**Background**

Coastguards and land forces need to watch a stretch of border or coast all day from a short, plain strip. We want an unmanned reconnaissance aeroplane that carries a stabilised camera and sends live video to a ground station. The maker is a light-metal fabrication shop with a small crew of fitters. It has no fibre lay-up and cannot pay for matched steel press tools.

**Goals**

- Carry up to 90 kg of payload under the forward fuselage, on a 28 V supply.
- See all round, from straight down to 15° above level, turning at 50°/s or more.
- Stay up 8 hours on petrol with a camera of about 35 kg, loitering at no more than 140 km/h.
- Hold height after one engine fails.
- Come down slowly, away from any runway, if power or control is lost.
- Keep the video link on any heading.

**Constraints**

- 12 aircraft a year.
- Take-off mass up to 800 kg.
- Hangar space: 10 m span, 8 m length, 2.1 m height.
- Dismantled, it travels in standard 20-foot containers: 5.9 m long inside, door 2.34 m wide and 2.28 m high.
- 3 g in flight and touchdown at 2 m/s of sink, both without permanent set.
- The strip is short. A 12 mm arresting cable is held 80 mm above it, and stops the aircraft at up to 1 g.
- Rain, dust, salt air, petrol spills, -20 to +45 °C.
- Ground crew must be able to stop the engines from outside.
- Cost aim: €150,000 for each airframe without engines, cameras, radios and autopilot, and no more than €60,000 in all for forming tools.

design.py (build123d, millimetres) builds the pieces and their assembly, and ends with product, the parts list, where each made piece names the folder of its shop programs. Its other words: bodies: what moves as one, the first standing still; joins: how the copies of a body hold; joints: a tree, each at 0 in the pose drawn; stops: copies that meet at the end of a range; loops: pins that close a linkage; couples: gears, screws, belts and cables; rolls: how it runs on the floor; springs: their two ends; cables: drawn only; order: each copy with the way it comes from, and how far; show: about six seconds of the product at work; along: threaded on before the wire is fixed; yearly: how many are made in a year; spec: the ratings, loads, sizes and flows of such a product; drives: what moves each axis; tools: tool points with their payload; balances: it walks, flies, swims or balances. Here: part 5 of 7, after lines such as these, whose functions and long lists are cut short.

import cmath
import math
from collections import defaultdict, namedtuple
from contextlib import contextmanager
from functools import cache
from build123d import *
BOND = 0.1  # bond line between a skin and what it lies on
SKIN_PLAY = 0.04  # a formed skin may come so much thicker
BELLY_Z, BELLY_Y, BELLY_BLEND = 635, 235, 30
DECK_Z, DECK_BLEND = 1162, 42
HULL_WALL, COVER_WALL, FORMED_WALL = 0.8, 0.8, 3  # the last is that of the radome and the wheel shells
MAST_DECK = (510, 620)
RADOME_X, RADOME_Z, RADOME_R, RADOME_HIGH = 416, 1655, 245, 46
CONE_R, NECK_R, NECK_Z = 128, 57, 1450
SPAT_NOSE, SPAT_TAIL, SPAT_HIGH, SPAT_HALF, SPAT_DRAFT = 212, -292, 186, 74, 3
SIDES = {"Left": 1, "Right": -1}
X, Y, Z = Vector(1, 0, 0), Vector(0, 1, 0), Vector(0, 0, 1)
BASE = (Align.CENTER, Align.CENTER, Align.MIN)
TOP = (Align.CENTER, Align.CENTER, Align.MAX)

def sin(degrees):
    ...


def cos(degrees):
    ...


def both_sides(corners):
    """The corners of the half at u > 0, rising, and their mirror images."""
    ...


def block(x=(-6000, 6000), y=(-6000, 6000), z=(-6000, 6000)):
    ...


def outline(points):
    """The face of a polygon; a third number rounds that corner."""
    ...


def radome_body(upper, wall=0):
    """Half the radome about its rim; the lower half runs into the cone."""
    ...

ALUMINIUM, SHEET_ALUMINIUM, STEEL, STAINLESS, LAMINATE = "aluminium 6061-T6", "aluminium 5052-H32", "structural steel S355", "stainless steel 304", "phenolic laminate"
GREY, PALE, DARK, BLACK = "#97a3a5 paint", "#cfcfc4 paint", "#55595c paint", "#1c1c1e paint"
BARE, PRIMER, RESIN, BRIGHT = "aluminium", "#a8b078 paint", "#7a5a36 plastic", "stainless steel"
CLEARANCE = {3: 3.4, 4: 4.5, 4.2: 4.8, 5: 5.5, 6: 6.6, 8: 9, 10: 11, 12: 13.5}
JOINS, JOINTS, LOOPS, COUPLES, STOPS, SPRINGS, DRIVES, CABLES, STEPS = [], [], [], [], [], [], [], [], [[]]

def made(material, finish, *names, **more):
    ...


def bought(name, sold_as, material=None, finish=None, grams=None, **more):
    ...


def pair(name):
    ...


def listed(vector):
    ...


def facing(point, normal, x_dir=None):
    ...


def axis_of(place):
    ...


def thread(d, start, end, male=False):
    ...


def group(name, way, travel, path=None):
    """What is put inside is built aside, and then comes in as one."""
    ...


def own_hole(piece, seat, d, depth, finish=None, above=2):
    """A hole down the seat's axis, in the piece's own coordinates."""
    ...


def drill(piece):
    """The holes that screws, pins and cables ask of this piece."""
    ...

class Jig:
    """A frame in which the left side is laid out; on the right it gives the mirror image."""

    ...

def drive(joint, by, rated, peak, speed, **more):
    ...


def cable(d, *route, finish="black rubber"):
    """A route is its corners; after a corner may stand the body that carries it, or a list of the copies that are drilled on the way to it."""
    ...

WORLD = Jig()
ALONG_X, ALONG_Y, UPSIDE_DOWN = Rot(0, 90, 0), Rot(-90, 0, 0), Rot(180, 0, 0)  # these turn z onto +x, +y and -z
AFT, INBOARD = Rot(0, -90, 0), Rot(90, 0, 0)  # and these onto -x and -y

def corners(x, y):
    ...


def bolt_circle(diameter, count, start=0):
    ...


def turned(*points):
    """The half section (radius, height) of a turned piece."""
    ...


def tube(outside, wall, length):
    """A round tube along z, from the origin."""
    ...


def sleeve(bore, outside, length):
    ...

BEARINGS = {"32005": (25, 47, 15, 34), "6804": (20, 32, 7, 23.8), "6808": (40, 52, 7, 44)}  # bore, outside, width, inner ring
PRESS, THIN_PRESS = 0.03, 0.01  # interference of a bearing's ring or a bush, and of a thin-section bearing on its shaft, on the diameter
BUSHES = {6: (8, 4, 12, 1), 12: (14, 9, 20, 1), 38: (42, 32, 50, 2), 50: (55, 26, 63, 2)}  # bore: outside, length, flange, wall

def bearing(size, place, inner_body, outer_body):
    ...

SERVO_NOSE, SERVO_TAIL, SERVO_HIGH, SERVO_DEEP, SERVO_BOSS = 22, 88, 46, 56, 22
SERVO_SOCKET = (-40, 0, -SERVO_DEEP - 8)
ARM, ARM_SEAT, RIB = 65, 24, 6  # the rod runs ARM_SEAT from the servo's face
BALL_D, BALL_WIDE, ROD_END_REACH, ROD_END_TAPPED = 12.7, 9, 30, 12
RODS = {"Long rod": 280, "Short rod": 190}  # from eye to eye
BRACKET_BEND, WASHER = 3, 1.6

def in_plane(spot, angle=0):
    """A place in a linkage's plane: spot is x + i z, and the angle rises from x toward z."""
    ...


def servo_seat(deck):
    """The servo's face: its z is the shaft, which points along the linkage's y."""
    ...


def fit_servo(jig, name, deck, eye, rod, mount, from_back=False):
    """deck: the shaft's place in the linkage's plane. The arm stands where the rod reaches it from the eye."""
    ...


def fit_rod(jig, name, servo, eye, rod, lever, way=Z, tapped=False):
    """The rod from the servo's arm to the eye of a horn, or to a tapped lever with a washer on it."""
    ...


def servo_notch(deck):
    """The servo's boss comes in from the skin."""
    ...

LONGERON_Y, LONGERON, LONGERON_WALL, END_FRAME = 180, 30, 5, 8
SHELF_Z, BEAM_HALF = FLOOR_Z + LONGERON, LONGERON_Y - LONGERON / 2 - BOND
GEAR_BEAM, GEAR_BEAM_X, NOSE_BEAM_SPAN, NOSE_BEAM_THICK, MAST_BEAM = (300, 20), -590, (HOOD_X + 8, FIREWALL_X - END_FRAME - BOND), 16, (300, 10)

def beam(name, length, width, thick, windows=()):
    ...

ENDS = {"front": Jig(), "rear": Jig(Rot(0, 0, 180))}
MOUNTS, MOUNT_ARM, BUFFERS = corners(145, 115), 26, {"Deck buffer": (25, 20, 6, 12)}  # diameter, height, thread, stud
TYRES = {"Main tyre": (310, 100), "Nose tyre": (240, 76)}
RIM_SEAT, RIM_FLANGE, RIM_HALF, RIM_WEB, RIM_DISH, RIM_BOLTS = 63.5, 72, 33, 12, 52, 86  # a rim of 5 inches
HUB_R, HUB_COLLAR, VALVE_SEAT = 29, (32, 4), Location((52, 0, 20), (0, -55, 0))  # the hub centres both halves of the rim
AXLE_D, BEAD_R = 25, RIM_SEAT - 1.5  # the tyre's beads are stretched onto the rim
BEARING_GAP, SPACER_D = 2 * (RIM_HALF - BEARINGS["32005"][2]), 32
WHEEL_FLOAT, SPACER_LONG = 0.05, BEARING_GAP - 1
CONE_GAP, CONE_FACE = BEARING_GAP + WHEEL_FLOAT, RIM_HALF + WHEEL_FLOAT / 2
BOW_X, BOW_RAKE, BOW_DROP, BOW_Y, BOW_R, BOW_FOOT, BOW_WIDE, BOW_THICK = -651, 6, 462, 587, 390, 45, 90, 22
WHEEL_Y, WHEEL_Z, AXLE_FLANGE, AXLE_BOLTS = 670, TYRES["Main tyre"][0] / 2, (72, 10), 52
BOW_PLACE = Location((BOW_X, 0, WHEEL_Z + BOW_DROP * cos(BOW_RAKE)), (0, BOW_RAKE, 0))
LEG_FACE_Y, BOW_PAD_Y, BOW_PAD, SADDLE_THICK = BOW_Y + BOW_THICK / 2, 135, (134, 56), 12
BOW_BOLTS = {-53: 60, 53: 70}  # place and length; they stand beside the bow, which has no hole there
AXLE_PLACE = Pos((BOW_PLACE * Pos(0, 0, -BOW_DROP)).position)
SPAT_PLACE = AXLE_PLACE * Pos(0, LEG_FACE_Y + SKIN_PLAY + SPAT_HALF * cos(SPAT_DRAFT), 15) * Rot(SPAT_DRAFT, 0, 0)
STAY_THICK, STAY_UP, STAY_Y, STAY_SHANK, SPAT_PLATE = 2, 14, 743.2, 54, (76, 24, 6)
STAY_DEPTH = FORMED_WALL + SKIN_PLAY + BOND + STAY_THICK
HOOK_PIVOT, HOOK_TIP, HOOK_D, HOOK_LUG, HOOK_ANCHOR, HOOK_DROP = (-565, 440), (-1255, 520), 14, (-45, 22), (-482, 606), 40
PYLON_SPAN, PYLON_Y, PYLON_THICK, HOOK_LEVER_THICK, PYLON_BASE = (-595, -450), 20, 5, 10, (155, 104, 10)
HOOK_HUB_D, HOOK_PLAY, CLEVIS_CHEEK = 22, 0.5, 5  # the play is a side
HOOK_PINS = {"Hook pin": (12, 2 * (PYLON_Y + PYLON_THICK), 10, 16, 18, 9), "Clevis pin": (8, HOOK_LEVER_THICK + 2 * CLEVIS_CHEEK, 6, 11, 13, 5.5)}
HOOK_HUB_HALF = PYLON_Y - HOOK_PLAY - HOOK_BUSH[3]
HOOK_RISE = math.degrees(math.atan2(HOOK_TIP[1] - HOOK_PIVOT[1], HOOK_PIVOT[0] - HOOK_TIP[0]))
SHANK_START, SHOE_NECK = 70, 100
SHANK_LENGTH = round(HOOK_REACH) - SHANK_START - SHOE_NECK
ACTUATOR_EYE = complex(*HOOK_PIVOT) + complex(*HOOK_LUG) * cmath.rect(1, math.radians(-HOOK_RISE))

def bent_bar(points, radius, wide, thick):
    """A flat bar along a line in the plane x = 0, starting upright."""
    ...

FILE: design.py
def fit_wheel(name, tyre, centre, on, way, travel):
    wheel, faces = Jig(centre, body=name), (Location(), UPSIDE_DOWN)
    with group(name, way, travel):
        hub = wheel.fit("Wheel hub")
        for face in faces:
            cone, cup = (bearing("32005", face * Pos(0, 0, gap / 2), on, name)[k] for k, gap in enumerate((CONE_GAP, BEARING_GAP)))
            rings = wheel.unit([cone, cup], axis_of(face), 50)
            JOINS.append([rings[1], hub, "press"])
            if face is faces[0]:
                wheel.of(on).fit("Bearing spacer", Pos(0, 0, CONE_GAP / 2 - SPACER_LONG), -Z, 60)
                wheel.of(on).fit("Bearing shim", Pos(0, 0, -CONE_GAP / 2), -Z, 30)
        halves = [wheel.fit("Rim half", way=Z, travel=50)]
        tyre_copy = wheel.fit(tyre, way=-Z, travel=100, press=halves[0])
        halves.append(wheel.fit("Rim half", UPSIDE_DOWN, -Z, 100, press=tyre_copy))
        for face, half, other in zip(faces, halves, halves[::-1]):
            wheel.screws("Cap screw", 6, 25, [face * at * Pos(0, 0, RIM_WEB) for at in bolt_circle(RIM_BOLTS, 3, 30)], [half], other)
    cable(7, *(item for z in (-14, 16) for item in (wheel(VALVE_SEAT * Pos(0, 0, z)).position, name)), finish="brass")  # the tube's valve stem
    wheel.hinge(name, on, (0, 0, 0), Z)


def fit_main_gear(hull, gear_beam):
    top = Jig(BOW_PLACE)
    pads = top.fit_all("Bow pad", [Pos(0, side * BOW_PAD_Y, BOW_THICK / 2) for side in SIDES.values()], -Z, 30)
    bow = top.fit("Main bow", way=-Z, travel=30)
    under = [Pos(0, side * BOW_PAD_Y, -BOW_THICK / 2 - SADDLE_THICK) for side in SIDES.values()]
    saddles = top.fit_all("Saddle", under, -Z, 30)
    for x, length in BOW_BOLTS.items():
        heads = [at * Pos(x, 0, 0) * UPSIDE_DOWN for at in under]
        for head in heads:
            top.hole(gear_beam, head, 12, length + GEAR_BEAM[1], "tap", above=0)
        top.screws("Cap screw", 12, length, heads, [*saddles, *pads, hull], gear_beam)
    for side in SIDES.values():
        leg, hub, spat = Jig(BOW_PLACE * Pos(0, 0, -BOW_DROP), side), Jig(AXLE_PLACE, side), Jig(SPAT_PLACE, side)
        seat = Pos(0, LEG_FACE_Y, 0) * ALONG_Y
        axle = leg.fit("Main axle", seat, Y, 20)
        leg.screws("Cap screw", 8, 30, [seat * at * Pos(0, 0, -BOW_THICK) * UPSIDE_DOWN for at in bolt_circle(AXLE_BOLTS, 4, 45)], [bow], axle)
        fit_wheel(f"{leg.hand.lower()} wheel", "Main tyre", hub(Pos(0, WHEEL_Y, 0) * ALONG_Y), "airframe", leg.way(Y), 120)
        hub.fit("Axle cap", Pos(0, WHEEL_Y + CONE_FACE, 0) * ALONG_Y, Y, 50)
        end = facing((0, STAY_Y, 0), Y, Z)
        flank = Location((0, SPAT_HALF + SKIN_PLAY, 0), (SPAT_DRAFT, 0, 0)) * Pos(0, 0, 14) * ALONG_Y
        with group(f"{leg.hand} stay", hub.way(Y), 20):
            stay = hub.fit("Spat stay", end)
            spat.clinch_nuts([flank * Pos(0, 0, -STAY_DEPTH) * UPSIDE_DOWN], stay)
        hub.hole(axle, end, CLEARANCE[10], STAY_SHANK)
        hub.screws("Cap screw", 10, 80, [end], [stay], axle, grip=STAY_SHANK)
        with group(f"{leg.hand} spat", hub.way((0, 0.05, 1)), 220):
            shell_copy = spat.shell(f"{leg.hand} spat")
            plate = leg.fit("Spat plate", Pos(0, LEG_FACE_Y + SKIN_PLAY + FORMED_WALL + BOND, 58) * ALONG_Y, Y, 10, glue=shell_copy)
        leg.hole(shell_copy, seat * UPSIDE_DOWN, AXLE_FLANGE[0] + 4, 5)
        leg.screws("Cap screw", 6, 30, [Pos(x, LEG_FACE_Y - BOW_THICK, 58) * INBOARD for x in (-25, 25)], [bow, shell_copy], plate)
        spat.screws("Button screw", 4, 8, [flank], [shell_copy])


def fit_hook_pin(jig, name, spot, reamed=()):
    d, shoulder, size, threaded, *_ = HOOK_PINS[name]
    seat = in_plane(spot) * Pos(0, shoulder / 2, 0) * ALONG_Y
    jig.hole(reamed, seat, d, PYLON_THICK + 2, "ream")
    jig.fasten(name, [seat], shoulder + threaded + 10)
    jig.nuts(size, [seat * Pos(0, 0, -shoulder) * UPSIDE_DOWN], threaded + 5)


def fit_hook(hull, gear_beam):
    hook = Jig(in_plane(complex(*HOOK_PIVOT), -HOOK_RISE), body="hook")
    line = in_plane(complex(*HOOK_ANCHOR), math.degrees(cmath.phase(ACTUATOR_EYE - complex(*HOOK_ANCHOR)))) * ALONG_X
    outside, under = PYLON_Y + PYLON_THICK, Pos(sum(PYLON_SPAN) / 2, 0, BELLY_Z - PYLON_BASE[2])
    with group("hook unit", -Z, 60):
        lever = hook.fit("Hook lever")
        hub = hook.fit("Hook hub", Pos(0, -HOOK_HUB_HALF, 0) * ALONG_Y, Y, 50, weld=lever)
        shank = hook.fit("Hook", Pos(-SHANK_START, 0, 0) * AFT, -X, 20, weld=lever)
        hook.fit("Hook shoe", Pos(-SHANK_START - SHANK_LENGTH - SHOE_NECK, 0, 0), -X, 20, weld=shank)
        for turn in (ALONG_Y, INBOARD):
            hook.fit("Bush 12", turn * Pos(0, 0, HOOK_HUB_HALF), axis_of(turn), 14, press=hub)
        parts = WORLD.unit([("Actuator body", line, "hook actuator"), ("Actuator rod", line, "hook rod")], -axis_of(line), 60)
        fork = HOOK_LEVER_THICK / 2 + CLEVIS_CHEEK
        hook.hole(lever, Pos(HOOK_LUG[0], fork, HOOK_LUG[1]) * ALONG_Y, 8.2, 2 * fork)
        fit_hook_pin(WORLD.of("hook rod"), "Clevis pin", ACTUATOR_EYE)
        with group("pylon", Z, 260):
            base = WORLD.fit("Pylon base", under)
            pylons = WORLD.fit_all("Pylon", [Pos(0, side * (PYLON_Y + PYLON_THICK / 2), 0) for side in SIDES.values()], -Z, 20, weld=base)
        for spot in (HOOK_PIVOT, HOOK_ANCHOR):
            fit_hook_pin(WORLD, "Hook pin", complex(*spot), pylons[:1])
    heads = [under * Pos(x, y, 0) * UPSIDE_DOWN for x, y in corners(65, outside + 15)]
    for head in heads:
        WORLD.hole(gear_beam, head, 8, 2 * GEAR_BEAM[1], "tap", above=0)
    WORLD.screws("Cap screw", 8, 30, heads, [base, hull], gear_beam)
    hook.hinge("hook", "airframe", (0, 0, 0), -Y, (0, HOOK_DROP))
    WORLD.hinge("hook actuator", "airframe", line.position, Y)
    JOINTS.append({"name": "hook rod", "type": "slide", "on": "hook actuator", "moves": "hook rod", "at": listed(line.position), "axis": listed(axis_of(line)), "range": [-5, 35]})
    WORLD.loop(("hook rod", "hook"), in_plane(ACTUATOR_EYE).position, Y)
    drive("hook", parts, 10, 16, 60, brake=True)
    return (line * Pos(-15, 0, 25)).position


# ---------------------------------------------------------------- nose leg
STRUT_X, NOSE_AXLE_X, NOSE_AXLE_Z = 1374, 1315, TYRES["Nose tyre"][0] / 2
STEER_TUBE, STEER_SPAN, POST_SPAN, STROKE, STROKE_PIN_Z, STROKE_PIN_D = (50, 4), (456, 926), (400, 690), 40, 662, 10
# The chromed post runs in a dry bush behind a wiper, and 200 higher in an acetal guide in the honed tube. Pin and slots lie shut in the sleeve.
SLIDER_D, GUIDE_SKIRT, GUIDE_CROWN, STROKE_PIN_LONG, CAP_SKIRT, BUMP_SQUEEZE = 38, 42, 4, 48, 30, 8  # the stroke ends on a rubber stop, which may give so much
SPRING_FOOT, POST_LONG = POST_SPAN[1] + GUIDE_CROWN, POST_SPAN[1] - POST_SPAN[0]
POST_PROFILE = [(SLIDER_D / 2, 0), (SLIDER_D / 2, POST_LONG - 3), (SLIDER_D / 2 - 0.4, POST_LONG)]
SLEEVE_FLANGE, SLEEVE_D, SLEEVE_TOP, SLEEVE_BOLTS, STRUT_CAP_R = (104, 7), 64, 760, 84, 37
STEER_ROD_Z, STEER_ARM_THICK, GUSSET_THICK = BELLY_Z - BOND - ARM_SEAT, 6, 6
STEER_ARM_Z = STEER_ROD_Z + BALL_WIDE / 2 + WASHER
SLEEVE_FOOT = STEER_ARM_Z + STEER_ARM_THICK + 0.2 + BUSHES[50][3]
STRUT_SPRING = dict(wire=8, outer=40.5, active_coils=18, free_length=242, fitted_length=STEER_SPAN[1] - SPRING_FOOT)
COLLAR_FOOT = SLEEVE_TOP + BUSHES[50][3] + 0.2
STRUT_COLLAR = (58, 3.8, STEER_SPAN[1] - CAP_SKIRT - COLLAR_FOOT)  # the leg hangs on it in flight
FORK_HALF, FORK_WIDE, FORK_THICK, FORK_HIGH, FORK_BEND, KNEE_THICK = 43, 40, 10, 138, 28, 20
FORK_CORNERS = [(0, y * (FORK_HALF + FORK_THICK / 2), z) for y, z in ((-1, -20), (-1, FORK_HIGH), (1, FORK_HIGH), (1, -20))]
STEER_DECK, STEER_PLATE = Pos(RODS["Short rod"], 0, 0), (150, 156)
made(ALUMINIUM, PALE, "Nose sleeve", "Strut cap")
made(ALUMINIUM, DARK, "Steering plate")
made(ALUMINIUM, BARE, "Strut collar")
made("acetal (POM)", "#e8e8e0 plastic", "Post guide")
made(STEEL, PALE, "Steering tube", "Steering arm", "Gusset", "Knee", "Fork")
made(STEEL, "chrome", "Strut post")
made(STAINLESS, BRIGHT, "Nose axle", "Fork spacer")
made("spring steel", "blackened steel", "Strut spring")
DAMPER, DAMPER_D, DAMPER_LONG, DAMPER_ROD, DAMPER_STUDS = "hydraulic damper 22, stroke 50, 2 kN at 1 m/s both ways, with M8 studs", 22, 140, 150, (20, 12)  # inside the spring
bought("Damper body", DAMPER, "steel", BLACK, 260, threads=[thread(8, Z * 0, Z * DAMPER_STUDS[0], True)])
bought("Damper rod", DAMPER, "steel", "chrome", 70, threads=[thread(8, Z * 0, -Z * DAMPER_STUDS[1], True)])
bought("Stroke pin", f"hardened pin ISO 8742 {STROKE_PIN_D} x {STROKE_PIN_LONG}, grooved over its middle third", "steel", BRIGHT, 29)
bought("Wiper", f"fork dust cap with wiper lip, {SLIDER_D} x {STEER_TUBE[0]}", "rubber NBR", "#b8b8b0 rubber", 10)
BUMP_STOP, SLOT_LONG = (20, 5.1, 20), STROKE + BUMP_SQUEEZE
GUIDE_NECK = STEER_SPAN[1] - DAMPER_LONG - STROKE - BUMP_STOP[2] - POST_SPAN[1]
bought("Bump stop", f"rubber bump stop {BUMP_STOP[0]} x {BUMP_STOP[2]} for a rod of 10, 90 Shore A", "rubber NR", "black rubber", 6)


@cache
def make_nose_sleeve():
    (d, thick), r, bore, seat = SLEEVE_FLANGE, SLEEVE_D / 2, BUSHES[50][0] / 2, BUSHES[50][1]
    foot, top = SLEEVE_FOOT - BELLY_Z, SLEEVE_TOP - BELLY_Z
    with BuildPart() as part:
        revolve(turned((bore + 0.5, foot), (r, foot), (r, -thick), (d / 2, -thick), (d / 2, 0), (r, 0), (r, top - 1), (r - 1, top), (bore + 0.5, top), (bore, top - 0.5),
                       (bore, top - seat), (bore - 1.5, top - seat - 1.5), (bore - 1.5, foot + seat + 1.5), (bore, foot + seat), (bore, foot + 0.5)), Axis.Z)
        drill("Nose sleeve")
    return part.part


@cache
def make_steering_tube():
    with BuildPart() as part:
        add(tube(*STEER_TUBE, STEER_SPAN[1] - STEER_SPAN[0]))
        with BuildSketch(Plane.XZ):
            with Locations((0, STROKE_PIN_Z - STEER_SPAN[0] + SLOT_LONG / 2)):
                SlotCenterToCenter(SLOT_LONG, STROKE_PIN_D + 0.1, 90)
        extrude(amount=STEER_TUBE[0], both=True, mode=Mode.SUBTRACT)
        drill("Steering tube")
    return part.part


@cache
def make_steering_arm():
    with BuildPart() as arm:
        with BuildSketch():
            Circle(35)
            add(outline([(-20, 0), (-7, -ARM - 7.5, 6.5), (7, -ARM - 7.5, 6.5), (20, 0)]))
            add(outline([(0, 18), (-81, 9, 6), (-81, -9, 6), (0, -18)]))
            Circle(STEER_TUBE[0] / 2 + 0.1, mode=Mode.SUBTRACT)
        extrude(amount=STEER_ARM_THICK)
        drill("Steering arm")
    return arm.part


@cache
def make_gusset():
    with BuildPart() as gusset:
        with BuildSketch(Plane.XZ):
            add(outline([(0, 0), (-54, 0), (-48, -62, 12), (-10, -150), (0, -150)]))
        extrude(amount=GUSSET_THICK / 2, both=True)
    return gusset.part


def make_strut_post():
    with BuildPart() as post:
        revolve(turned((0, POST_LONG), (0, 0), *POST_PROFILE), Axis.Z)
        drill("Strut post")
    return post.part


def make_post_guide():
    """It caps the post, whose top is z = 0, seats the spring, and carries the bump stop on its neck."""
    r, bore, neck = STEER_TUBE[0] / 2 - STEER_TUBE[1] - 0.1, SLIDER_D / 2 + 0.05, BUMP_STOP[0] / 2 + 1
    with BuildPart() as guide:
        revolve(turned((5.25, GUIDE_NECK), (neck, GUIDE_NECK), (neck, GUIDE_CROWN), (r - 0.5, GUIDE_CROWN), (r, GUIDE_CROWN - 0.5), (r, 0.5 - GUIDE_SKIRT),
                       (r - 0.5, -GUIDE_SKIRT), (bore + 0.4, -GUIDE_SKIRT), (bore, 0.4 - GUIDE_SKIRT), (bore, 0), (5.25, 0)), Axis.Z)
        drill("Post guide")
    return guide.part


def make_wiper():
    """It grips the tube, whose mouth is z = 0, and covers the bush's flange."""
    lip, seat, flange_thick = SLIDER_D / 2 - 0.4, STEER_TUBE[0] / 2 - 0.6, BUSHES[SLIDER_D][3]
    with BuildPart() as wiper:
        revolve(turned((lip, -6), (lip + 2, -6), (seat + 3, -3), (seat + 3, 8), (seat, 8), (seat, -flange_thick), (lip + 1, -flange_thick)), Axis.Z)
    return wiper.part


def make_bump_stop():
    with BuildPart() as stop:
        add(tube(*BUMP_STOP))
    return stop.part


def make_strut_collar():
    with BuildPart() as collar:
        add(tube(*STRUT_COLLAR))
    return collar.part


@cache
def make_knee():
    x, low, top = NOSE_AXLE_X - STRUT_X, NOSE_AXLE_Z + FORK_HIGH + FORK_THICK / 2, POST_SPAN[0]
    with BuildPart() as knee:
        with BuildSketch(Plane.XZ):
            add(outline([(-22, top), (-12, top - 24, 10), (x - 16, low + 18, 12), (x - 16, low), (x + 16, low), (x + 16, low + 10, 10), (36, top - 20, 14), (24, top)]))
        extrude(amount=KNEE_THICK / 2, both=True)
    return knee.part


@cache
def make_fork():
    with BuildPart() as fork:
        add(bent_bar(FORK_CORNERS, FORK_BEND, FORK_WIDE, FORK_THICK))
        drill("Fork")
    return fork.part


@cache
def make_nose_axle():
    r, half = AXLE_D / 2 - 0.01, FORK_HALF - 0.2
    with BuildPart() as axle:
        revolve(turned((0, -half), (r - 1, -half), (r, 1 - half), (r, half - 1), (r - 1, half), (0, half)), Axis.Z)
        drill("Nose axle")
    return axle.part


@cache
def make_fork_spacer():
    return sleeve(AXLE_D + 0.3, SPACER_D, FORK_HALF - CONE_FACE)


@cache
def make_strut_cap():
    r, skirt = STEER_TUBE[0] / 2 + 0.1, -CAP_SKIRT
    with BuildPart() as cap:
        revolve(turned((r + 0.5, skirt), (STRUT_CAP_R, skirt), (STRUT_CAP_R, 7), (STRUT_CAP_R - 1, 8), (CLEARANCE[8] / 2, 8), (CLEARANCE[8] / 2, 0), (r, 0), (r, skirt + 0.5)), Axis.Z)
        drill("Strut cap")
    return cap.part


@cache
def make_strut_spring():
    with BuildPart() as spring:
        add(tube(STRUT_SPRING["outer"], STRUT_SPRING["wire"], STRUT_SPRING["fitted_length"]))
    return spring.part


@cache
def make_damper_body():
    with BuildPart() as body:
        Cylinder(DAMPER_D / 2, DAMPER_LONG, align=TOP)
        Cylinder(4, DAMPER_STUDS[0], align=BASE)
        with Locations((0, 0, -DAMPER_LONG)):
            Cylinder(5.03, DAMPER_LONG - 20, align=BASE, mode=Mode.SUBTRACT)
    return body.part


@cache
def make_damper_rod():
    with BuildPart() as rod:
        Cylinder(5, DAMPER_ROD, align=BASE)
        Cylinder(4, DAMPER_STUDS[1], align=TOP)
    return rod.part


@cache
def make_stroke_pin():
    with BuildPart() as pin:
        Cylinder(STROKE_PIN_D / 2, STROKE_PIN_LONG, align=BASE)
        chamfer(pin.edges().filter_by(GeomType.CIRCLE), 0.6)
        with Locations((0, 0, STROKE_PIN_LONG / 2)):  # the grooves' ridges, as pressed in
            Cylinder(STROKE_PIN_D / 2 + 0.03, STROKE_PIN_LONG / 3)
    return pin.part


@cache
def make_steering_plate():
    with BuildPart() as plate:
        with BuildSketch(Plane.XZ):
            with Locations((STEER_DECK.position.X + (SERVO_NOSE - SERVO_TAIL) / 2, 0)):
                RectangleRounded(*STEER_PLATE, 12)
            servo_notch(STEER_DECK)
        extrude(amount=RIB / 2, both=True)
        drill("Steering plate")
    return plate.part


def fit_nose_leg(hull, nose_beam):
    leg = Jig(Pos(STRUT_X, 0, 0))
    steer, post, wheel = leg.of("steering"), leg.of("nose spring"), Jig(Pos(NOSE_AXLE_X, 0, NOSE_AXLE_Z), body="nose spring")
    with group("nose sleeve", -Z, 150):
        barrel = leg.fit("Nose sleeve", Pos(0, 0, BELLY_Z))
        for seat in (Pos(0, 0, SLEEVE_TOP), Pos(0, 0, SLEEVE_FOOT) * UPSIDE_DOWN):
            leg.fit("Bush 50", seat, axis_of(seat), 30, press=barrel)
    leg.hole([hull, nose_beam], Pos(0, 0, BELLY_Z) * UPSIDE_DOWN, SLEEVE_D + 0.5, 24)
    leg.screws("Button screw", 8, 25, [Pos(0, 0, BELLY_Z - SLEEVE_FLANGE[1]) * at * UPSIDE_DOWN for at in bolt_circle(SLEEVE_BOLTS, 4, 45)], [barrel, hull], nose_beam)
    with group("nose strut", -Z, 330):
        column, mouth = steer.fit("Steering tube", Pos(0, 0, STEER_SPAN[0])), Pos(0, 0, STEER_SPAN[0])
        arm = steer.fit("Steering arm", Pos(0, 0, STEER_ARM_Z), -Z, 200, weld=column)
        steer.fit("Gusset", Pos(-STEER_TUBE[0] / 2, 0, STEER_ARM_Z), -X, 80, weld=[column, arm])
        steer.fit(f"Bush {SLIDER_D}", mouth * UPSIDE_DOWN, -Z, 40, press=column)
        steer.fit("Wiper", mouth, -Z, 20, press=column)
        with group("nose fork", -Z, 260):
            slider = post.fit("Strut post", Pos(0, 0, POST_SPAN[0]))
            knee = post.fit("Knee", way=-Z, travel=20, weld=slider)
            fork = wheel.fit("Fork", way=-Z, travel=20, weld=knee)
            with group("nose axle", -Z, 280):
                fit_wheel("nose wheel", "Nose tyre", wheel(ALONG_Y), "nose spring", None, 0)
                axle = wheel.fit("Nose axle", ALONG_Y, Y, 100)
                for turn in (ALONG_Y, INBOARD):
                    wheel.fit("Fork spacer", turn * Pos(0, 0, CONE_FACE), axis_of(turn), 40)
            wheel.screws("Cap screw", 10, 30, [turn * Pos(0, 0, FORK_HALF + FORK_THICK) for turn in (ALONG_Y, INBOARD)], [fork], axle)
        guide = post.fit("Post guide", Pos(0, 0, POST_SPAN[1]), Z, 300)
        across = Pos(0, STROKE_PIN_LONG / 2, STROKE_PIN_Z) * ALONG_Y
        post.hole(slider, across, STROKE_PIN_D, STROKE_PIN_LONG, "ream")
        post.hole(guide, across, STROKE_PIN_D + 0.5, STROKE_PIN_LONG)
        pin = post.fit("Stroke pin", across * UPSIDE_DOWN, Y, 55, press=slider)
    post.hole(slider, Pos(0, 0, POST_SPAN[1]), 8, DAMPER_STUDS[1] + 2, "tap")
    with group("damper", Z, 260):
        damper, rod = leg.unit([("Damper body", Pos(0, 0, STEER_SPAN[1]), "steering"), ("Damper rod", Pos(0, 0, POST_SPAN[1]), "nose spring")])
        bump_stop = post.fit("Bump stop", Pos(0, 0, POST_SPAN[1] + GUIDE_NECK), -Z, 90, press=rod)
    spring = steer.fit("Strut spring", Pos(0, 0, SPRING_FOOT), Z, 260)
    steer.fit("Strut collar", Pos(0, 0, COLLAR_FOOT), Z, 200)
    cap = steer.fit("Strut cap", Pos(0, 0, STEER_SPAN[1]), Z, 50)
    pegs = [Pos(0, 0, STEER_SPAN[1] - CAP_SKIRT / 2) * turn * Pos(0, 0, STRUT_CAP_R) for turn in (ALONG_Y, INBOARD)]
    steer.screws("Cap screw", 8, 16, pegs, [], cap)
    steer.nuts(8, [Pos(0, 0, STEER_SPAN[1] + 8)], 20)
    for peg in pegs:
        steer.hole(column, peg, 8.1, 18)
    plane, eye = leg * facing((0, 0, STEER_ROD_Z), -Y, -X), complex(0, ARM)
    middle = STEER_DECK * Pos((SERVO_NOSE - SERVO_TAIL) / 2, 0, 0)
    with group("steering servo", -Z, 90):
        plate = plane.fit("Steering plate", Pos(0, RIB / 2 - ARM_SEAT, 0))
        servo = fit_servo(plane, "steering", STEER_DECK, eye, "Short rod", plate)
    plane.hole(hull, servo_seat(middle), 124, 6)
    seats = [servo_seat(middle) * Pos(x, y, RIB) for x, y in corners(58, 64)]
    for seat in seats:  # tapped through
        plane.hole(nose_beam, seat, 6, NOSE_BEAM_THICK + 2 * RIB, "tap")
    plane.screws("Button screw", 6, 16, seats, [plate, hull], nose_beam)
    leg.hinge("steering", "airframe", (0, 0, BELLY_Z), Z, (-30, 30))
    fit_rod(plane, "steering", servo, eye, "Short rod", arm, Y, True)
    drive("steering", servo[:2], 32, 64, 60)
    JOINTS.append({"name": "nose spring", "type": "slide", "on": "steering", "moves": "nose spring", "at": [STRUT_X, 0, POST_SPAN[1]], "axis": [0, 0, 1], "range": [0, STROKE]})
    STOPS.extend({"joint": "nose spring", "at": at, "between": between} for at, between in ((0, [pin, column]), (STROKE, [bump_stop, damper])))
    SPRINGS.append({"copy": spring, "from": ["steering", [STRUT_X, 0, STEER_SPAN[1]]], "to": ["nose spring", [STRUT_X, 0, SPRING_FOOT]]})
    return plane(servo_seat(STEER_DECK) * Pos(SERVO_SOCKET)).position


# ---------------------------------------------------------------- camera turret, about the middle of its ball
TURRET_X, TURRET_Z, TURRET_R, TURRET_WALL, TURRET_PAN, TURRET_DIP = 300, 562, 172, 3, -108, 15
BALL_HALF, WINDOW_D, WINDOW_THICK, BELLY_HOLE, BELLY_COLLAR = 100, 140, 5, 320, 2
WINDOW_X = round(math.sqrt(TURRET_R ** 2 - (WINDOW_D / 2 + 6) ** 2))
DISC_R, DISC_Y, DISC_THICK, BENCH_Z, BENCH = 135, 86, 6, -46, (200, 8)
YOKE_Y, YOKE_THICK, YOKE_WIDE, BRIDGE_Z, BRIDGE_THICK = 104, 8, 90, 176, 10
TRUNNION_D, TRUNNION_END, TILT_MOTOR_Y, CHEEK_SCREWS = 40, 144, 121, [(x, -28) for x in (-60, 60)]
PAN_BEARING, PAN_BEARING_Z, PAN_MOTOR_Z, DECK_LOW, DECK_THICK, DECK_POSTS = (55, 120, 15), 194, 224, 250, 10, 185
MOTORS = {"Pan": (85, 13, 63, 51, 1.4), "Tilt": (70, 18, 50, 40, 1.25)}  # outside, stack, air gap, bore, N m
CAMERAS = {"Thermal imager": ("cooled thermal imager with zoom lens, 28 V 30 W", 36, 4200), "Day camera": ("colour camera with zoom lens and rate gyros, 28 V 12 W", -36, 2600)}
# The ball's halves, the discs, the sealed bearings and a wall inside each cheek close one dry room round cameras, tilt motor and encoder.
BALL_SEAM, BALL_GASKET, CHEEK_SEAM, CHEEK_GASKET = 1.4, 2, 2.7, 4  # each gap and its gasket of closed-cell foam
CHEEK_WALL, GLAND_Y, GLAND_D, BREATHER_Z = (75, 78), 122, 10, -92  # the wall's radii
CAMERA_X = -20  # it balances the ball
ENCODER_D, ENCODER_HIGH, SLIP_RING = 81, 18, (22, 30, 12, 14)  # the slip ring: body and stub

DECK_POST_D, DECK_POST_HIGH = 28, TURRET_Z + DECK_LOW - BUFFERS["Deck buffer"][1] - SHELF_Z
SLIP_RING_Z, BRIDGE_HALF = DECK_LOW + DECK_THICK + ENCODER_HIGH + 4, 20
bought("Insert", "INSERT M4x6", finish="brass")
for axis_name, (d, stack, gap, bore, torque) in MOTORS.items():
    for part, grams in (("stator", 300), ("rotor", 110)):
        bought(f"{axis_name} {part}", f"frameless torque motor kit {d} x {stack}, 28 V 4 A, {torque} N m, and three times both at peak", "steel", "copper" if part == "stator" else BRIGHT, grams)
for name, (sold_as, _, grams) in CAMERAS.items():
    bought(name, sold_as, "aluminium", BLACK, grams)
PAN_RING = "crossed roller slewing ring 55 x 120 x 15, drilled for screws"
bought("Pan outer race", PAN_RING, "bearing steel", "chrome", 631)
bought("Pan inner race", PAN_RING, "bearing steel", "chrome", 369)
bought("Encoder wheel", "absolute magnetic ring encoder 81, bore 40, 5 V", "steel", DARK, 250)
bought("Encoder reader", "absolute magnetic ring encoder 81, bore 40, 5 V", "aluminium", BLACK, 25)
bought("Slip ring body", "capsule slip ring 22, 24 ways of 4 A and one coaxial", "aluminium", BLACK, 40)
bought("Slip ring stub", "capsule slip ring 22, 24 ways of 4 A and one coaxial", "brass", "brass", 15)
bought("Window", f"multispectral zinc sulphide window {WINDOW_D} x {WINDOW_THICK}, coated", "glass", "#10181c paint", 310)
made(ALUMINIUM, BARE, "Turret deck", "Pan housing", "Pan shaft", "Yoke bridge", *pair("yoke arm"), "Ball disc", "Optical bench", "Trunnion", "Stator cup")
made("PA12", "#8d8f90 paint", "Ball front", "Ball rear", "Ball cheek")
made("PA12", "#303030 plastic", "Slip ring bridge")
made("foam", "#303030 foam", "Ball gasket", "Cheek gasket")
bought("Cable seal", f"rubber cable seal for a hole of {GLAND_D} and two cables of 3", "rubber EPDM", "black rubber", 1)
bought("Breather", "screw-in membrane vent M12 with O-ring and desiccant cartridge", "nylon", "#202020 plastic", 8, threads=[thread(12, Z * 0, -Z * 8, True)])
made(SHEET_ALUMINIUM, DARK, "Belly collar")


@cache
def make_stator(name):
    d, stack, gap, *_ = MOTORS[name.split()[0]]
    with BuildPart() as stator:
        Cylinder(d / 2, stack, align=BASE)
        with Locations((0, 0, stack / 2)):
            Cylinder(d / 2 - 2.4, stack + 11)
            Hole(gap / 2)
    return stator.part


@cache
def make_rotor(name):
    _, stack, gap, bore, _ = MOTORS[name.split()[0]]
    with BuildPart() as rotor:
        with Locations((0, 0, stack / 2)):
            Cylinder(gap / 2 - 0.6, stack + 4)
            Hole(bore / 2)
    return rotor.part


@cache
def make_race(name):
    (bore, outside, high), r, inner = PAN_BEARING, 42.5, "inner" in name
    near, far, crest = (r - 0.1, bore / 2, r + 3.9) if inner else (r + 0.1, outside / 2, r + 4.1)
    with BuildPart() as race:
        revolve(turned((near, 0), (far, 0), (far, high), (near, high), (near, high / 2 + 4), (crest, high / 2), (near, high / 2 - 4)), Axis.Z)
        drill(name)
    return race.part


@cache
def make_encoder_wheel():
    with BuildPart() as wheel:
        Cylinder(ENCODER_D / 2, 10, align=BASE)
        Cylinder(28, ENCODER_HIGH, align=BASE)
        Hole(TRUNNION_D / 2)
    return wheel.part


@cache
def make_encoder_reader():
    with BuildPart() as reader:
        with Locations((ENCODER_D / 2 + 0.3, 0, 0)):
            Box(25, 35, 10, align=(Align.MIN, Align.CENTER, Align.MIN))
        drill("Encoder reader")
    return reader.part


@cache
def make_slip_ring_body():
    with BuildPart() as body:
        Cylinder(SLIP_RING[0] / 2, SLIP_RING[1], align=BASE)
        Cylinder(4.03, 20, align=BASE, mode=Mode.SUBTRACT)
    return body.part


@cache
def make_slip_ring_stub():
    with BuildPart() as stub:
        Cylinder(4, 19.9, align=BASE)
        Cylinder(4, 1, align=TOP)
        with Locations((0, 0, -0.1)):
            Cylinder(SLIP_RING[2] / 2, SLIP_RING[3], align=TOP)
    return stub.part


@cache
def make_slip_ring_bridge():
    high = SLIP_RING_Z - DECK_LOW - DECK_THICK
    with BuildPart() as bridge:
        with BuildSketch(Plane.YZ):
            add(outline(both_sides([(76, 0), (76, 4), (54, 4), (54, high + 16), (0, high + 16)])))
            add(outline(both_sides([(48, 0), (48, high + 2)])), mode=Mode.SUBTRACT)
        extrude(amount=BRIDGE_HALF, both=True)
        Hole(SLIP_RING[0] / 2 + 0.05)
        drill("Slip ring bridge")
    return bridge.part


@cache
def make_insert():
    with BuildPart() as insert:
        Cylinder(2.5, 6, align=TOP)
        Hole(2)
    return insert.part


@cache
def make_camera(name):
    with BuildPart() as camera:
        Box(170, 68, 76, align=BASE)
        fillet(camera.edges().filter_by(Axis.X), 6)
        with Locations(Pos(85, 0, -BENCH_Z - BENCH[1]) * ALONG_X):
            Cylinder(30, 50, align=BASE)
        drill(name)
    return camera.part


@cache
def make_window():
    with BuildPart() as window:
        Cylinder(WINDOW_D / 2, WINDOW_THICK, align=TOP)
    return window.part


@cache
def make_deck_post():
    with BuildPart() as post:
        Cylinder(DECK_POST_D / 2, DECK_POST_HIGH, align=BASE)
        drill("Deck post")
    return post.part


@cache
def make_turret_deck():
    with BuildPart() as deck:
        with BuildSketch():
            Circle(95)
            for spot in corners(DECK_POSTS, LONGERON_Y)[:2]:
                SlotCenterPoint((0, 0), spot, 46)
            fillet([v for v in vertices() if math.hypot(v.X, v.Y) < 100 and abs(v.Y) > 1], 30)
            Circle(ENCODER_D / 2 + 2.5, mode=Mode.SUBTRACT)
        extrude(amount=DECK_THICK)
        drill("Turret deck")
    return deck.part


@cache
def make_pan_housing():
    face, seat, race = PAN_BEARING_Z + PAN_BEARING[2], MOTORS["Pan"][0] / 2 + 0.025, PAN_BEARING[1] / 2 + 0.02
    with BuildPart() as housing:
        revolve(turned((race + 0.5, face - 5), (65, face - 5), (65, DECK_LOW - 1), (64, DECK_LOW), (seat + 0.5, DECK_LOW), (seat, DECK_LOW - 0.5), (seat, PAN_MOTOR_Z), (seat - 1.8, PAN_MOTOR_Z),
                       (seat - 1.8, face + 8), (45, face + 4), (45, face), (race, face), (race, face - 4.5)), Axis.Z)
        drill("Pan housing")
    return housing.part


@cache
def make_pan_shaft():
    low, pilot, rotor, wheel, top = BRIDGE_Z + BRIDGE_THICK, PAN_BEARING[0] / 2 - 0.02, MOTORS["Pan"][3] / 2 - 0.025, TRUNNION_D / 2 - 0.025, SLIP_RING_Z - 2
    stub, rest = SLIP_RING[2] / 2 + 0.05, DECK_LOW + DECK_THICK + 0.5
    with BuildPart() as shaft:
        revolve(turned((12, low), (40, low), (40, PAN_BEARING_Z), (pilot, PAN_BEARING_Z), (pilot, PAN_MOTOR_Z - 2), (rotor, PAN_MOTOR_Z - 2), (rotor, rest - 1), (rotor - 1, rest), (wheel, rest),
                       (wheel, top - 0.5), (wheel - 0.5, top), (stub, top), (stub, low + 40), (12, low + 34)), Axis.Z)
        drill("Pan shaft")
    return shaft.part


@cache
def make_yoke_bridge():
    return beam("Yoke bridge", YOKE_WIDE, 2 * (YOKE_Y + YOKE_THICK), BRIDGE_THICK, [(0, 0, 30, 30)])


@cache
def make_yoke_arm(name):
    with BuildPart() as arm:
        with BuildSketch(Plane.XZ):
            Circle(78)
            Rectangle(YOKE_WIDE, BRIDGE_Z, align=(Align.CENTER, Align.MIN))
            with Locations((0, 118)):
                SlotOverall(70, 44, 90, mode=Mode.SUBTRACT)
        extrude(amount=YOKE_THICK / 2, both=True)
        drill(name)
    return arm.part


@cache
def make_ball_disc():
    with BuildPart() as disc:
        with BuildSketch(Plane.XZ):
            Circle(DISC_R - 0.1)
            Circle(14, mode=Mode.SUBTRACT)
        extrude(amount=DISC_THICK / 2, both=True)
        drill("Ball disc")
    return disc.part


@cache
def make_optical_bench():
    return beam("Optical bench", BENCH[0], 2 * DISC_Y, BENCH[1])


@cache
def make_trunnion():
    r, face = TRUNNION_D / 2, DISC_Y + DISC_THICK
    seat, end = YOKE_Y + YOKE_THICK - BEARINGS["6808"][2] - face, TRUNNION_END - face
    with BuildPart() as trunnion:
        revolve(turned((13, 0), (37, 0), (37, 5), (22, 5), (22, seat), (r + THIN_PRESS / 2, seat), (r + THIN_PRESS / 2, seat + 7), (r - 0.025, seat + 7.5), (r - 0.025, end - 0.5), (r - 0.5, end), (13, end)), Axis.Z)
        drill("Trunnion")
    return trunnion.part


@cache
def make_stator_cup():
    seat, ledge = MOTORS["Tilt"][0] / 2 + 0.025, TILT_MOTOR_Y - YOKE_Y - YOKE_THICK
    with BuildPart() as cup:
        revolve(turned((24.5, 0), (50, 0), (50, 5), (39, 5), (39, ledge + 20), (seat + 0.5, ledge + 20), (seat, ledge + 19.5), (seat, ledge), (seat - 1.8, ledge), (seat - 1.8, 2), (24.5, 2)), Axis.Z)
        drill("Stator cup")
    return cup.part


def ball_half(name, keep):
    """The band of the ball; lands inside its rims lie on the discs."""
    with BuildPart() as half:
        Sphere(TURRET_R, rotation=(90, 0, 0))
        Box(2 * TURRET_R + 2, 2 * BALL_HALF, 2 * TURRET_R + 2, mode=Mode.INTERSECT)
        with BuildPart(mode=Mode.SUBTRACT):
            Sphere(TURRET_R - TURRET_WALL, rotation=(90, 0, 0))
            add(block(x=(-TURRET_R, WINDOW_X - WINDOW_THICK - 4), y=(2 - DISC_Y, DISC_Y - 2)), mode=Mode.INTERSECT)
            Cylinder(DISC_R, 2 * TURRET_R, rotation=(90, 0, 0))
        split(bisect_by=Plane((BALL_SEAM / 2 * keep, 0, 0), z_dir=X * keep))
        if keep > 0:
            split(bisect_by=Plane.YZ.offset(WINDOW_X), keep=Keep.BOTTOM)
            with Locations(Pos(WINDOW_X, 0, 0) * ALONG_X):
                CounterBoreHole(WINDOW_D / 2 - 3, WINDOW_D / 2 + 0.1, WINDOW_THICK + BOND, 30)
        drill(name)
    return half.part


@cache
def make_ball_front():
    return ball_half("Ball front", 1)


@cache
def make_ball_rear():
    return ball_half("Ball rear", -1)


@cache
def make_ball_cheek():
    """Its z points out along the tilt axis, and its x up the yoke."""
    face = YOKE_Y + YOKE_THICK
    with BuildPart() as cap:
        with Locations(*((z, y, face) for y, z in CHEEK_SCREWS)):
            Cylinder(8, TURRET_R, align=BASE)
        add(Pos(0, 0, face + CHEEK_SEAM) * tube(2 * CHEEK_WALL[1], CHEEK_WALL[1] - CHEEK_WALL[0], TURRET_R))
        Sphere(TURRET_R - 1, mode=Mode.INTERSECT)
        add(Solid.make_sphere(TURRET_R) - Solid.make_sphere(TURRET_R - TURRET_WALL))
        split(bisect_by=Plane.XY.offset(BALL_HALF + 1.5))
        with Locations((TURRET_R / 2, 0, face + CHEEK_SEAM)):
            Box(TURRET_R, YOKE_WIDE + 1, 20, align=TOP, mode=Mode.SUBTRACT)
        drill("Ball cheek")
    return cap.part


@cache
def make_ball_gasket():
    """Between the halves, from one disc over the top to the other."""
    with BuildPart() as gasket:
        with BuildSketch(Plane.YZ):
            Circle(TURRET_R)
            with BuildSketch(mode=Mode.SUBTRACT):
                Circle(TURRET_R - TURRET_WALL)
                Rectangle(2 * DISC_Y - 4, 2 * TURRET_R, mode=Mode.INTERSECT)
            with Locations((0, DISC_R)):
                Rectangle(2 * BALL_HALF, TURRET_R, align=(Align.CENTER, Align.MIN), mode=Mode.INTERSECT)
        extrude(amount=BALL_GASKET / 2, both=True)
    return gasket.part


@cache
def make_cheek_gasket():
    with BuildPart() as gasket:
        add(tube(2 * CHEEK_WALL[1], CHEEK_WALL[1] - CHEEK_WALL[0] + 1, CHEEK_GASKET))
    return gasket.part


@cache
def make_cable_seal():
    r = GLAND_D / 2
    with BuildPart() as seal:
        revolve(turned((3, -5), (r - 0.5, -5), (r + 0.4, -4), (r + 0.4, 0), (r + 2, 0), (r + 2, 2), (3, 2)), Axis.Z)
    return seal.part


@cache
def make_breather():
    with BuildPart() as breather:
        revolve(turned((0, -30), (5, -30), (5, -8), (6, -8), (6, 0), (0, 0)), Axis.Z)
        with BuildSketch():
            RegularPolygon(8.5, 6, major_radius=False)
        extrude(amount=5)
    return breather.part


@cache
def make_belly_collar():
    with BuildPart() as collar:
        add(tube(BELLY_HOLE + 36, 19, BELLY_COLLAR))
    return collar.part


def fit_encoder_wheel(jig, seat, shaft):
    jig.fit("Encoder wheel", seat * Pos(0, 0, 0.5), axis_of(seat), 40, glue=shaft)


def fit_encoder_reader(jig, seat, plate):
    reader = jig.fit("Encoder reader", seat, axis_of(seat), 20)
    heads = [seat * Pos(ENCODER_D / 2 + 17, y, 10) for y in (-13, 13)]
    for head in heads:
        jig.hole(plate, head, 3, DECK_THICK + 12, "tap", above=0)
    jig.screws("Cap screw", 3, 16, heads, [reader], plate)
    return jig(seat * Pos(ENCODER_D / 2 + 25.3, 0, 5))


def fit_turret(hull):
    base = Jig(Pos(TURRET_X, 0, TURRET_Z))
    pan = Jig(base.frame * Rot(0, 0, TURRET_PAN), body="pan")
    tilt = Jig(pan.frame * Rot(0, TURRET_DIP, 0), body="tilt")
    outward = {1: facing((0, 0, 0), Y, Z), -1: facing((0, 0, 0), -Y, Z)}
    buffers = [Pos(x, y, DECK_LOW - BUFFERS["Deck buffer"][1]) for x, y in corners(DECK_POSTS, LONGERON_Y)]
    own_hole("Deck post", Pos(0, 0, DECK_POST_HIGH), 6, 16, "tap")
    base.fit_all("Deck buffer", buffers, Z, 30)
    deck = base.fit("Turret deck", Pos(0, 0, DECK_LOW), Z, 400)
    base.screws("Button screw", 6, 16, [at * Pos(0, 0, BUFFERS["Deck buffer"][1] + DECK_THICK) for at in buffers], [deck])
    base.hole(hull, Pos(0, 0, BELLY_Z - TURRET_Z) * UPSIDE_DOWN, BELLY_HOLE, 6)
    base.fit("Belly collar", Pos(0, 0, BELLY_Z - TURRET_Z - BOND) * UPSIDE_DOWN, -Z, 20, glue=hull)
    with group("turret", -Z, 260):
        housing = base.fit("Pan housing")
        outer, inner = base.unit([("Pan outer race", Pos(0, 0, PAN_BEARING_Z), "airframe"), ("Pan inner race", Rot(0, 0, TURRET_PAN) * Pos(0, 0, PAN_BEARING_Z), "pan")], -Z, 30)
        heads = [at * Pos(0, 0, PAN_BEARING_Z + 5.4) * UPSIDE_DOWN for at in bolt_circle(105, 4, 45)]
        for head in heads:
            base.hole(outer, head * Pos(0, 0, 5.4), 9.5, 5.4)
        base.screws("Cap screw", 5, 20, heads, [outer], housing)
        shaft = pan.fit("Pan shaft", way=-Z, travel=110)
        bridge = pan.fit("Yoke bridge", Pos(0, 0, BRIDGE_Z), -Z, 20)
        pan.screws("Cap screw", 5, 30, [at * Pos(0, 0, BRIDGE_Z) * UPSIDE_DOWN for at in bolt_circle(65, 4, 45)], [bridge, shaft], inner, grip=PAN_BEARING_Z - BRIDGE_Z)
        motor = base.unit([("Pan stator", Pos(0, 0, PAN_MOTOR_Z), "airframe"), ("Pan rotor", Pos(0, 0, PAN_MOTOR_Z), "pan")], Z, 80)
        JOINS.extend(([motor[0], housing, "glue"], [motor[1], shaft, "glue"]))
        drive("pan", motor, MOTORS["Pan"][4], 3.9, 60)
        with group("camera ball", -Z, 60):
            bench, discs, trunnions, arms = tilt.fit("Optical bench", Pos(0, 0, BENCH_Z)), [], {}, {}
            for name, (_, y, _) in CAMERAS.items():
                camera = tilt.fit(name, Pos(CAMERA_X, y, BENCH_Z + BENCH[1]), Z, 20)
                tilt.screws("Cap screw", 5, 20, [Pos(CAMERA_X + x, y, BENCH_Z) * UPSIDE_DOWN for x in (-60, 60)], [bench], camera, grip=BENCH[1])
            for side, turn in outward.items():
                discs.append(tilt.fit("Ball disc", Pos(0, side * (DISC_Y + DISC_THICK / 2), 0), Y * side, 20))
                face = turn * Pos(0, 0, DISC_Y + DISC_THICK)
                tilt.screws("Button screw", 4, 12, [face * Pos(BENCH_Z + BENCH[1] / 2, x, 0) for x in (-70, 70)], discs[-1:], bench)
                tilt.fit("Breather", face * Pos(BREATHER_Z, 0, 0), Y * side, 40)
                trunnions[side] = tilt.fit("Trunnion", face, Y * side, 20)
                tilt.screws("Button screw", 4, 10, [face * at * Pos(0, 0, 5) for at in bolt_circle(60, 3)], [trunnions[side]], discs[-1])
            own_hole("Ball disc", Pos(0, DISC_THICK / 2, BREATHER_Z) * ALONG_Y, 12, DISC_THICK + 3, "tap")
            for name, way in (("Ball front", 1), ("Ball rear", -1)):
                half = tilt.fit(name, way=X * way, travel=200, glue=discs)  # bedded on the discs in sealant that strips off
                for disc, side in zip(discs, outward):
                    heads = [Pos(0, side * (DISC_Y + DISC_THICK / 2), 0) * Rot(0, way * angle, 0) * Pos(0, 0, DISC_R + 6) for angle in (45, 135)]
                    for head in heads:
                        tilt.hole(half, head * Pos(0, 0, 12), 7, 12)
                    tilt.screws("Cap screw", 3, 16, heads, [half], disc)
                if way > 0:
                    tilt.fit("Window", Pos(WINDOW_X, 0, 0) * ALONG_X, X, 20, glue=half)
                    tilt.fit_all("Ball gasket", [Location(), UPSIDE_DOWN], -X, 200, glue=half)
            for side, turn in outward.items():
                face = turn * Pos(0, 0, YOKE_Y + YOKE_THICK)
                arms[side] = pan.fit(f"{'Left' if side > 0 else 'Right'} yoke arm", Pos(0, side * (YOKE_Y + YOKE_THICK / 2), 0), Y * side, 60)
                pan.hole(arms[side], face, BEARINGS["6808"][1], YOKE_THICK + 2, "ream")
                rings = pan.unit(bearing("6808", face * Pos(0, 0, -BEARINGS["6808"][2]), "tilt", "pan"), Y * side, 60)
                JOINS.extend(([rings[0], trunnions[side], "press"], [rings[1], arms[side], "glue"]))  # a thin outer ring is set in retaining compound
                if side > 0:
                    cup = pan.fit("Stator cup", face, Y, 60)
                    pan.screws("Button screw", 4, 12, [face * at * Pos(0, 0, 5) for at in bolt_circle(89, 3)], [cup], arms[side])
                    motor = pan.unit([(f"Tilt {part}", turn * Pos(0, 0, TILT_MOTOR_Y), body) for part, body in (("stator", "pan"), ("rotor", "tilt"))], Y, 60)
                    JOINS.extend(([motor[0], cup, "glue"], [motor[1], trunnions[side], "glue"]))
                    drive("tilt", motor, MOTORS["Tilt"][4], 3.7, 60)
                else:
                    fit_encoder_wheel(pan.of("tilt"), face, trunnions[side])
                    tilt_reader = fit_encoder_reader(pan, face, arms[side])
                pan.fit("Cheek gasket", face, Y * side, 60, glue=arms[side])
                with group(f"cheek {'left' if side > 0 else 'right'}", pan.way(Y * side), 90):
                    cap, gland = pan.fit("Ball cheek", turn), turn * Pos(CHEEK_WALL[1], 0, GLAND_Y) * ALONG_X
                    pan.hole(cap, gland, GLAND_D, 6)
                    pan.fit("Cable seal", gland, Z, 8, press=cap)
                heads = [face * Pos(z, y, 12) for y, z in CHEEK_SCREWS]
                for head in heads:
                    pan.hole(cap, head * Pos(0, 0, 60), 9, 60)
                pan.screws("Cap screw", 4, 20, heads, [cap], arms[side])
        for side, arm in arms.items():
            pan.screws("Cap screw", 4, 20, [Pos(x, side * (YOKE_Y + YOKE_THICK / 2), BRIDGE_Z + BRIDGE_THICK) for x in (-32, 32)], [bridge], arm)
        top = Pos(0, 0, DECK_LOW + DECK_THICK)
        fit_encoder_wheel(base.of("pan"), top, shaft)  # wheel and slip ring pass the deck, so the turret comes down whole
        slip = base.unit([("Slip ring body", Pos(0, 0, SLIP_RING_Z), "airframe"), ("Slip ring stub", Pos(0, 0, SLIP_RING_Z), "pan")], Z, 30)
        JOINS.append([slip[1], shaft, "glue"])
    base.screws("Cap screw", 5, 20, [top * at for at in bolt_circle(108, 4, 30)], [deck], housing)
    pan_reader = fit_encoder_reader(base, top, deck)
    lock = Pos(BRIDGE_HALF, 0, SLIP_RING_Z + 9) * ALONG_X
    with group("slip ring bridge", Z, 70):
        strap = base.fit("Slip ring bridge", top)
        base.hole(strap, lock, 5, 12)
        base.fit("Insert", lock, X, 10, press=strap)
    base.fit("Button screw M4x10", lock * Pos(0, 0, SLIP_RING[0] / 2 + 10 - BRIDGE_HALF), X, 15)
    base.screws("Button screw", 4, 10, [top * Pos(0, y, 4) for y in (-68, 68)], [strap], deck)
    base.hinge("pan", "airframe", (0, 0, 0), Z)
    pan.hinge("tilt", "pan", (0, 0, 0), -Y, (TURRET_DIP - 90, TURRET_DIP + 20))
    on_pan = lambda *spots: [item for spot in spots for item in (pan.point(spot), "pan")]
    down = lambda side: on_pan((0, 0, SLIP_RING_Z - SLIP_RING[3]), (0, 0, BRIDGE_Z - 1.7), (0, side * 80, BRIDGE_Z - 1.7), (0, side * 107, 136), (0, side * 108, 120), (0, side * GLAND_Y, 95),
                               (0, side * GLAND_Y, CHEEK_WALL[0] - 4))
    cable(3, *down(1), *on_pan((0, 147, 46), (0, 147, 30)))
    cable(3, *down(-1), tilt_reader.position, "pan")
    for side, (_, y, _) in zip(outward, CAMERAS.values()):
        cable(3, *down(side), *on_pan((0, side * 156, 40), (0, side * 156, 0), (0, side * 120, 0)), tilt.point(0, y + side * 34, 0), "tilt")
    return [base.point(0, 0, SLIP_RING_Z + SLIP_RING[1]), base.point(0, 0, SLIP_RING_Z + 70)], pan_reader, [base.point(-40, 0, PAN_MOTOR_Z + 19), base.point(-110, 0, PAN_MOTOR_Z + 19), [housing], base.point(-110, 0, SLIP_RING_Z + 70)]


# ---------------------------------------------------------------- mast and tracking antenna
MAST_FOOT_X, MAST_HEAD_X, MAST_PLATE, MAST_SECTION, MAST_WALL = 563, 428, 6, (76, 40), 3
MAST_RISE = NECK_Z - DECK_Z - 2 * MAST_PLATE
MAST_LEAN = math.degrees(math.atan((MAST_FOOT_X - MAST_HEAD_X) / MAST_RISE))
MAST_LENGTH = MAST_RISE / cos(MAST_LEAN)
PEDESTAL_HIGH, MOTOR_PLATE, WHIP_HIGH = 128, 4, 163
MODULE, GEAR_TEETH, PINION_TEETH, GEAR_WIDE, BACKLASH = 1, 72, 18, 8, 0.1
GEAR_CENTRES, GEAR_Z = MODULE * (GEAR_TEETH + PINION_TEETH) / 2, PEDESTAL_HIGH + MOTOR_PLATE + 12
PLATE_SCREWS, ACCESS_HOLE = bolt_circle(41, 3, 30), 10  # the motor plate's screws are driven through holes in the gear
WHIP_LEAD = ((112, 165), (205, 165), (230, 190), (230, 220), (202, 242))  # taped to the radome, clear of the turning array
FEED_WAY, FEED_Z, FEED_SOCKET = 10, 12, (-17, 45, 53)  # the coaxial lead comes up through the gear and the foot to a socket on the array's back
GEAR_MOTOR = "planetary gear motor 28 with encoder, 28 V 0.5 A, 60 rpm, 0.3 N m and 0.6 at peak"
made(ALUMINIUM, GREY, "Mast", "Mast foot", "Mast head")
made("PA12", "#303030 plastic", "Radome lug")
made(ALUMINIUM, BARE, "Pedestal", "Motor plate", "Antenna gear")
made("brass C360", "brass", "Pinion")
bought("Antenna motor", GEAR_MOTOR, "steel", BRIGHT, 210)
bought("Antenna motor shaft", GEAR_MOTOR, "steel", BRIGHT, 8)
bought("Antenna", "C-band slotted array antenna 380 x 66, 17 dBi, with SMA socket", "aluminium", "#d8d8d0 paint", 900)
bought("Whip", "UHF whip antenna with flange", "nylon", PALE, 90)
SET_SCREW_LONG = 5
bought("Set screw", f"ISO4026 M4x{SET_SCREW_LONG}", finish=BRIGHT)
HOME_R, HOME_LONG, HOME_GAP = 30, 26, 0.8  # a hole in the gear marks north
bought("Home sensor", "inductive proximity sensor M5, 28 V, range 1.5", STAINLESS, BRIGHT, 5, threads=[thread(5, Z * 0, -Z * HOME_LONG, True)])


def mast_outline(wall):
    """A streamlined section; its x points forward."""
    half, wide = MAST_SECTION[0] / 2 - wall, MAST_SECTION[1] / 2 - wall
    return [(round(half * cos(a), 2), round(wide * sin(a) * (1 + 0.18 * cos(a)), 2)) for a in range(0, 360, 10)]


@cache
def make_mast():
    with BuildPart() as mast:
        with BuildSketch(Plane.XY.offset(-30)):
            add(outline(mast_outline(0)))
            add(outline(mast_outline(MAST_WALL)), mode=Mode.SUBTRACT)
        extrude(amount=MAST_LENGTH + 60)
        for z, keep in ((0, Keep.TOP), (MAST_LENGTH, Keep.BOTTOM)):
            split(bisect_by=Plane((0, 0, z), z_dir=(sin(MAST_LEAN), 0, cos(MAST_LEAN))), keep=keep)
    return mast.part


@cache
def make_mast_foot():
    return beam("Mast foot", MAST_DECK[1] - MAST_DECK[0] - 4, 110, MAST_PLATE, [(0, 0, 44, 24)])


@cache
def make_mast_head():
    with BuildPart() as head:
        Cylinder(NECK_R + 1, MAST_PLATE, align=TOP)
        with BuildSketch():
            with Locations((12, 0)):
                SlotOverall(56, 24)
        extrude(amount=-MAST_PLATE, mode=Mode.SUBTRACT)
        drill("Mast head")
    return head.part


@cache
def make_pedestal():
    top, seat, capsule = PEDESTAL_HIGH, BEARINGS["6804"][1] / 2 + 0.015, SLIP_RING[0] / 2 + 0.05
    with BuildPart() as pedestal:
        revolve(turned((18, 0), (45, 0), (45, 6), (25, 6), (25, top), (seat + 0.5, top), (seat, top - 0.5), (seat, top - 14), (14, top - 14), (14, top - 22), (capsule, top - 22),
                       (capsule, top - 52), (18, top - 59)), Axis.Z)
        drill("Pedestal")
    return pedestal.part


@cache
def make_radome_lug():
    """Bonded inside the base's rim, it stands up into the lid."""
    with BuildPart() as lug:
        for upper, z in ((True, (0, 16)), (False, (-22, 0))):
            add(radome_body(upper, FORMED_WALL + 1.5 * BOND) & block((RADOME_R - 20, RADOME_R), (-15, 15), z))
        drill("Radome lug")
    return lug.part


@cache
def make_motor_plate():
    with BuildPart() as plate:
        with BuildSketch():
            Circle(27)
            SlotCenterPoint((GEAR_CENTRES / 2, 0), (GEAR_CENTRES, 0), 36)
            SlotCenterPoint((0, HOME_R / 2), (0, HOME_R), 16)
            Circle(14, mode=Mode.SUBTRACT)
            with Locations((GEAR_CENTRES, 0)):
                Circle(5.1, mode=Mode.SUBTRACT)
        extrude(amount=MOTOR_PLATE)
        drill("Motor plate")
    return plate.part


def tooth_gaps(teeth):
    """The face of one gap between involute teeth; a tooth stands on x."""
    pitch = MODULE * teeth / 2
    base, involute = pitch * cos(20), lambda angle: math.tan(angle) - angle
    half = lambda r: math.pi / (2 * teeth) + BACKLASH / (2 * pitch) - involute(math.radians(20)) + involute(math.acos(min(1, base / r)))
    flank = [(r, half(r)) for r in (pitch + MODULE * k for k in (-1.25, -0.6, -0.3, 0, 0.4, 0.8, 1.2))]
    spots = [cmath.rect(r, math.pi / teeth + way * angle) for way in (1, -1) for r, angle in flank[::way]]
    return outline([(p.real, p.imag) for p in spots])


def cut_teeth(teeth):
    gap = Solid.extrude(tooth_gaps(teeth), Z * GEAR_WIDE)
    add([gap.rotate(Axis.Z, k * 360 / teeth) for k in range(teeth)], mode=Mode.SUBTRACT)


GEAR_FOOT, GEAR_JOURNAL_R = PEDESTAL_HIGH - GEAR_Z, (BEARINGS["6804"][0] + THIN_PRESS) / 2
GEAR_PROFILE = [(SLIP_RING[2] / 2 + 0.05, GEAR_FOOT - 18), (9.5, GEAR_FOOT - 18), (GEAR_JOURNAL_R, GEAR_FOOT - 17), (GEAR_JOURNAL_R, GEAR_FOOT), (11.8, GEAR_FOOT), (11.8, 0),
                (MODULE * (GEAR_TEETH + 2) / 2, 0), (MODULE * (GEAR_TEETH + 2) / 2, GEAR_WIDE), (SLIP_RING[2] / 2 + 0.05, GEAR_WIDE)]
PINION_PROFILE = [(3, -8), (7, -8), (7, 0), (MODULE * (PINION_TEETH + 2) / 2, 0), (MODULE * (PINION_TEETH + 2) / 2, GEAR_WIDE), (3, GEAR_WIDE)]


@cache
def make_antenna_gear():
    with BuildPart() as gear:
        revolve(turned(*GEAR_PROFILE), Axis.Z)
        cut_teeth(GEAR_TEETH)
        drill("Antenna gear")
    return gear.part


@cache
def make_pinion():
    with BuildPart() as pinion:
        revolve(turned(*PINION_PROFILE), Axis.Z)
        cut_teeth(PINION_TEETH)
        drill("Pinion")
    return pinion.part


@cache
def make_antenna_motor():
    with BuildPart() as motor:
        Cylinder(14, 78, align=TOP)
        Cylinder(5, 3, align=BASE)
        with Locations((0, 0, 3)):
            Hole(3.02, 15)
        drill("Antenna motor")
    return motor.part


@cache
def make_antenna_motor_shaft():
    with BuildPart() as shaft:
        with Locations((0, 0, -11.9)):
            Cylinder(2.99, 35, align=BASE)
        with Locations((2.5, 0, 7)):
            Box(2, 6, 20, align=(Align.MIN, Align.CENTER, Align.MIN), mode=Mode.SUBTRACT)
    return shaft.part


@cache
def make_home_sensor():
    with BuildPart() as sensor:
        Cylinder(2.5, HOME_LONG, align=TOP)
    return sensor.part


@cache
def make_set_screw():
    with BuildPart() as screw:
        Cylinder(2, SET_SCREW_LONG, align=TOP)
        with BuildSketch():
            RegularPolygon(1, 6, major_radius=False)
        extrude(amount=-2, mode=Mode.SUBTRACT)
    return screw.part


@cache
def make_antenna():
    with BuildPart() as antenna:
        Cylinder(30, 5, align=BASE)
        Box(18, 30, 24, align=BASE)
        with Locations((0, 0, 20)):
            Box(18, 380, 66, align=BASE)
        with Locations(Pos(9, 0, 53) * ALONG_X):
            with GridLocations(0, 30, 1, 12):
                Box(44, 4, 4, mode=Mode.SUBTRACT)
        with Locations(Pos(FEED_SOCKET) * ALONG_X):
            Cylinder(4, 9, align=BASE)
        Cylinder(FEED_WAY / 2, FEED_Z + FEED_WAY / 2 + 1, align=BASE, mode=Mode.SUBTRACT)
        with Locations(Pos(0, 0, FEED_Z) * ALONG_Y):
            Cylinder(FEED_WAY / 2 - 0.2, 20, align=BASE, mode=Mode.SUBTRACT)
        drill("Antenna")
    return antenna.part


@cache
def make_whip():
    with BuildPart() as whip:
        revolve(turned((0, -8), (5, -8), (5, 0), (22, 0), (22, 4), (13, 8), (11, 70), (4, 80), (3, WHIP_HIGH, 2), (0, WHIP_HIGH)), Axis.Z)
    return whip.part
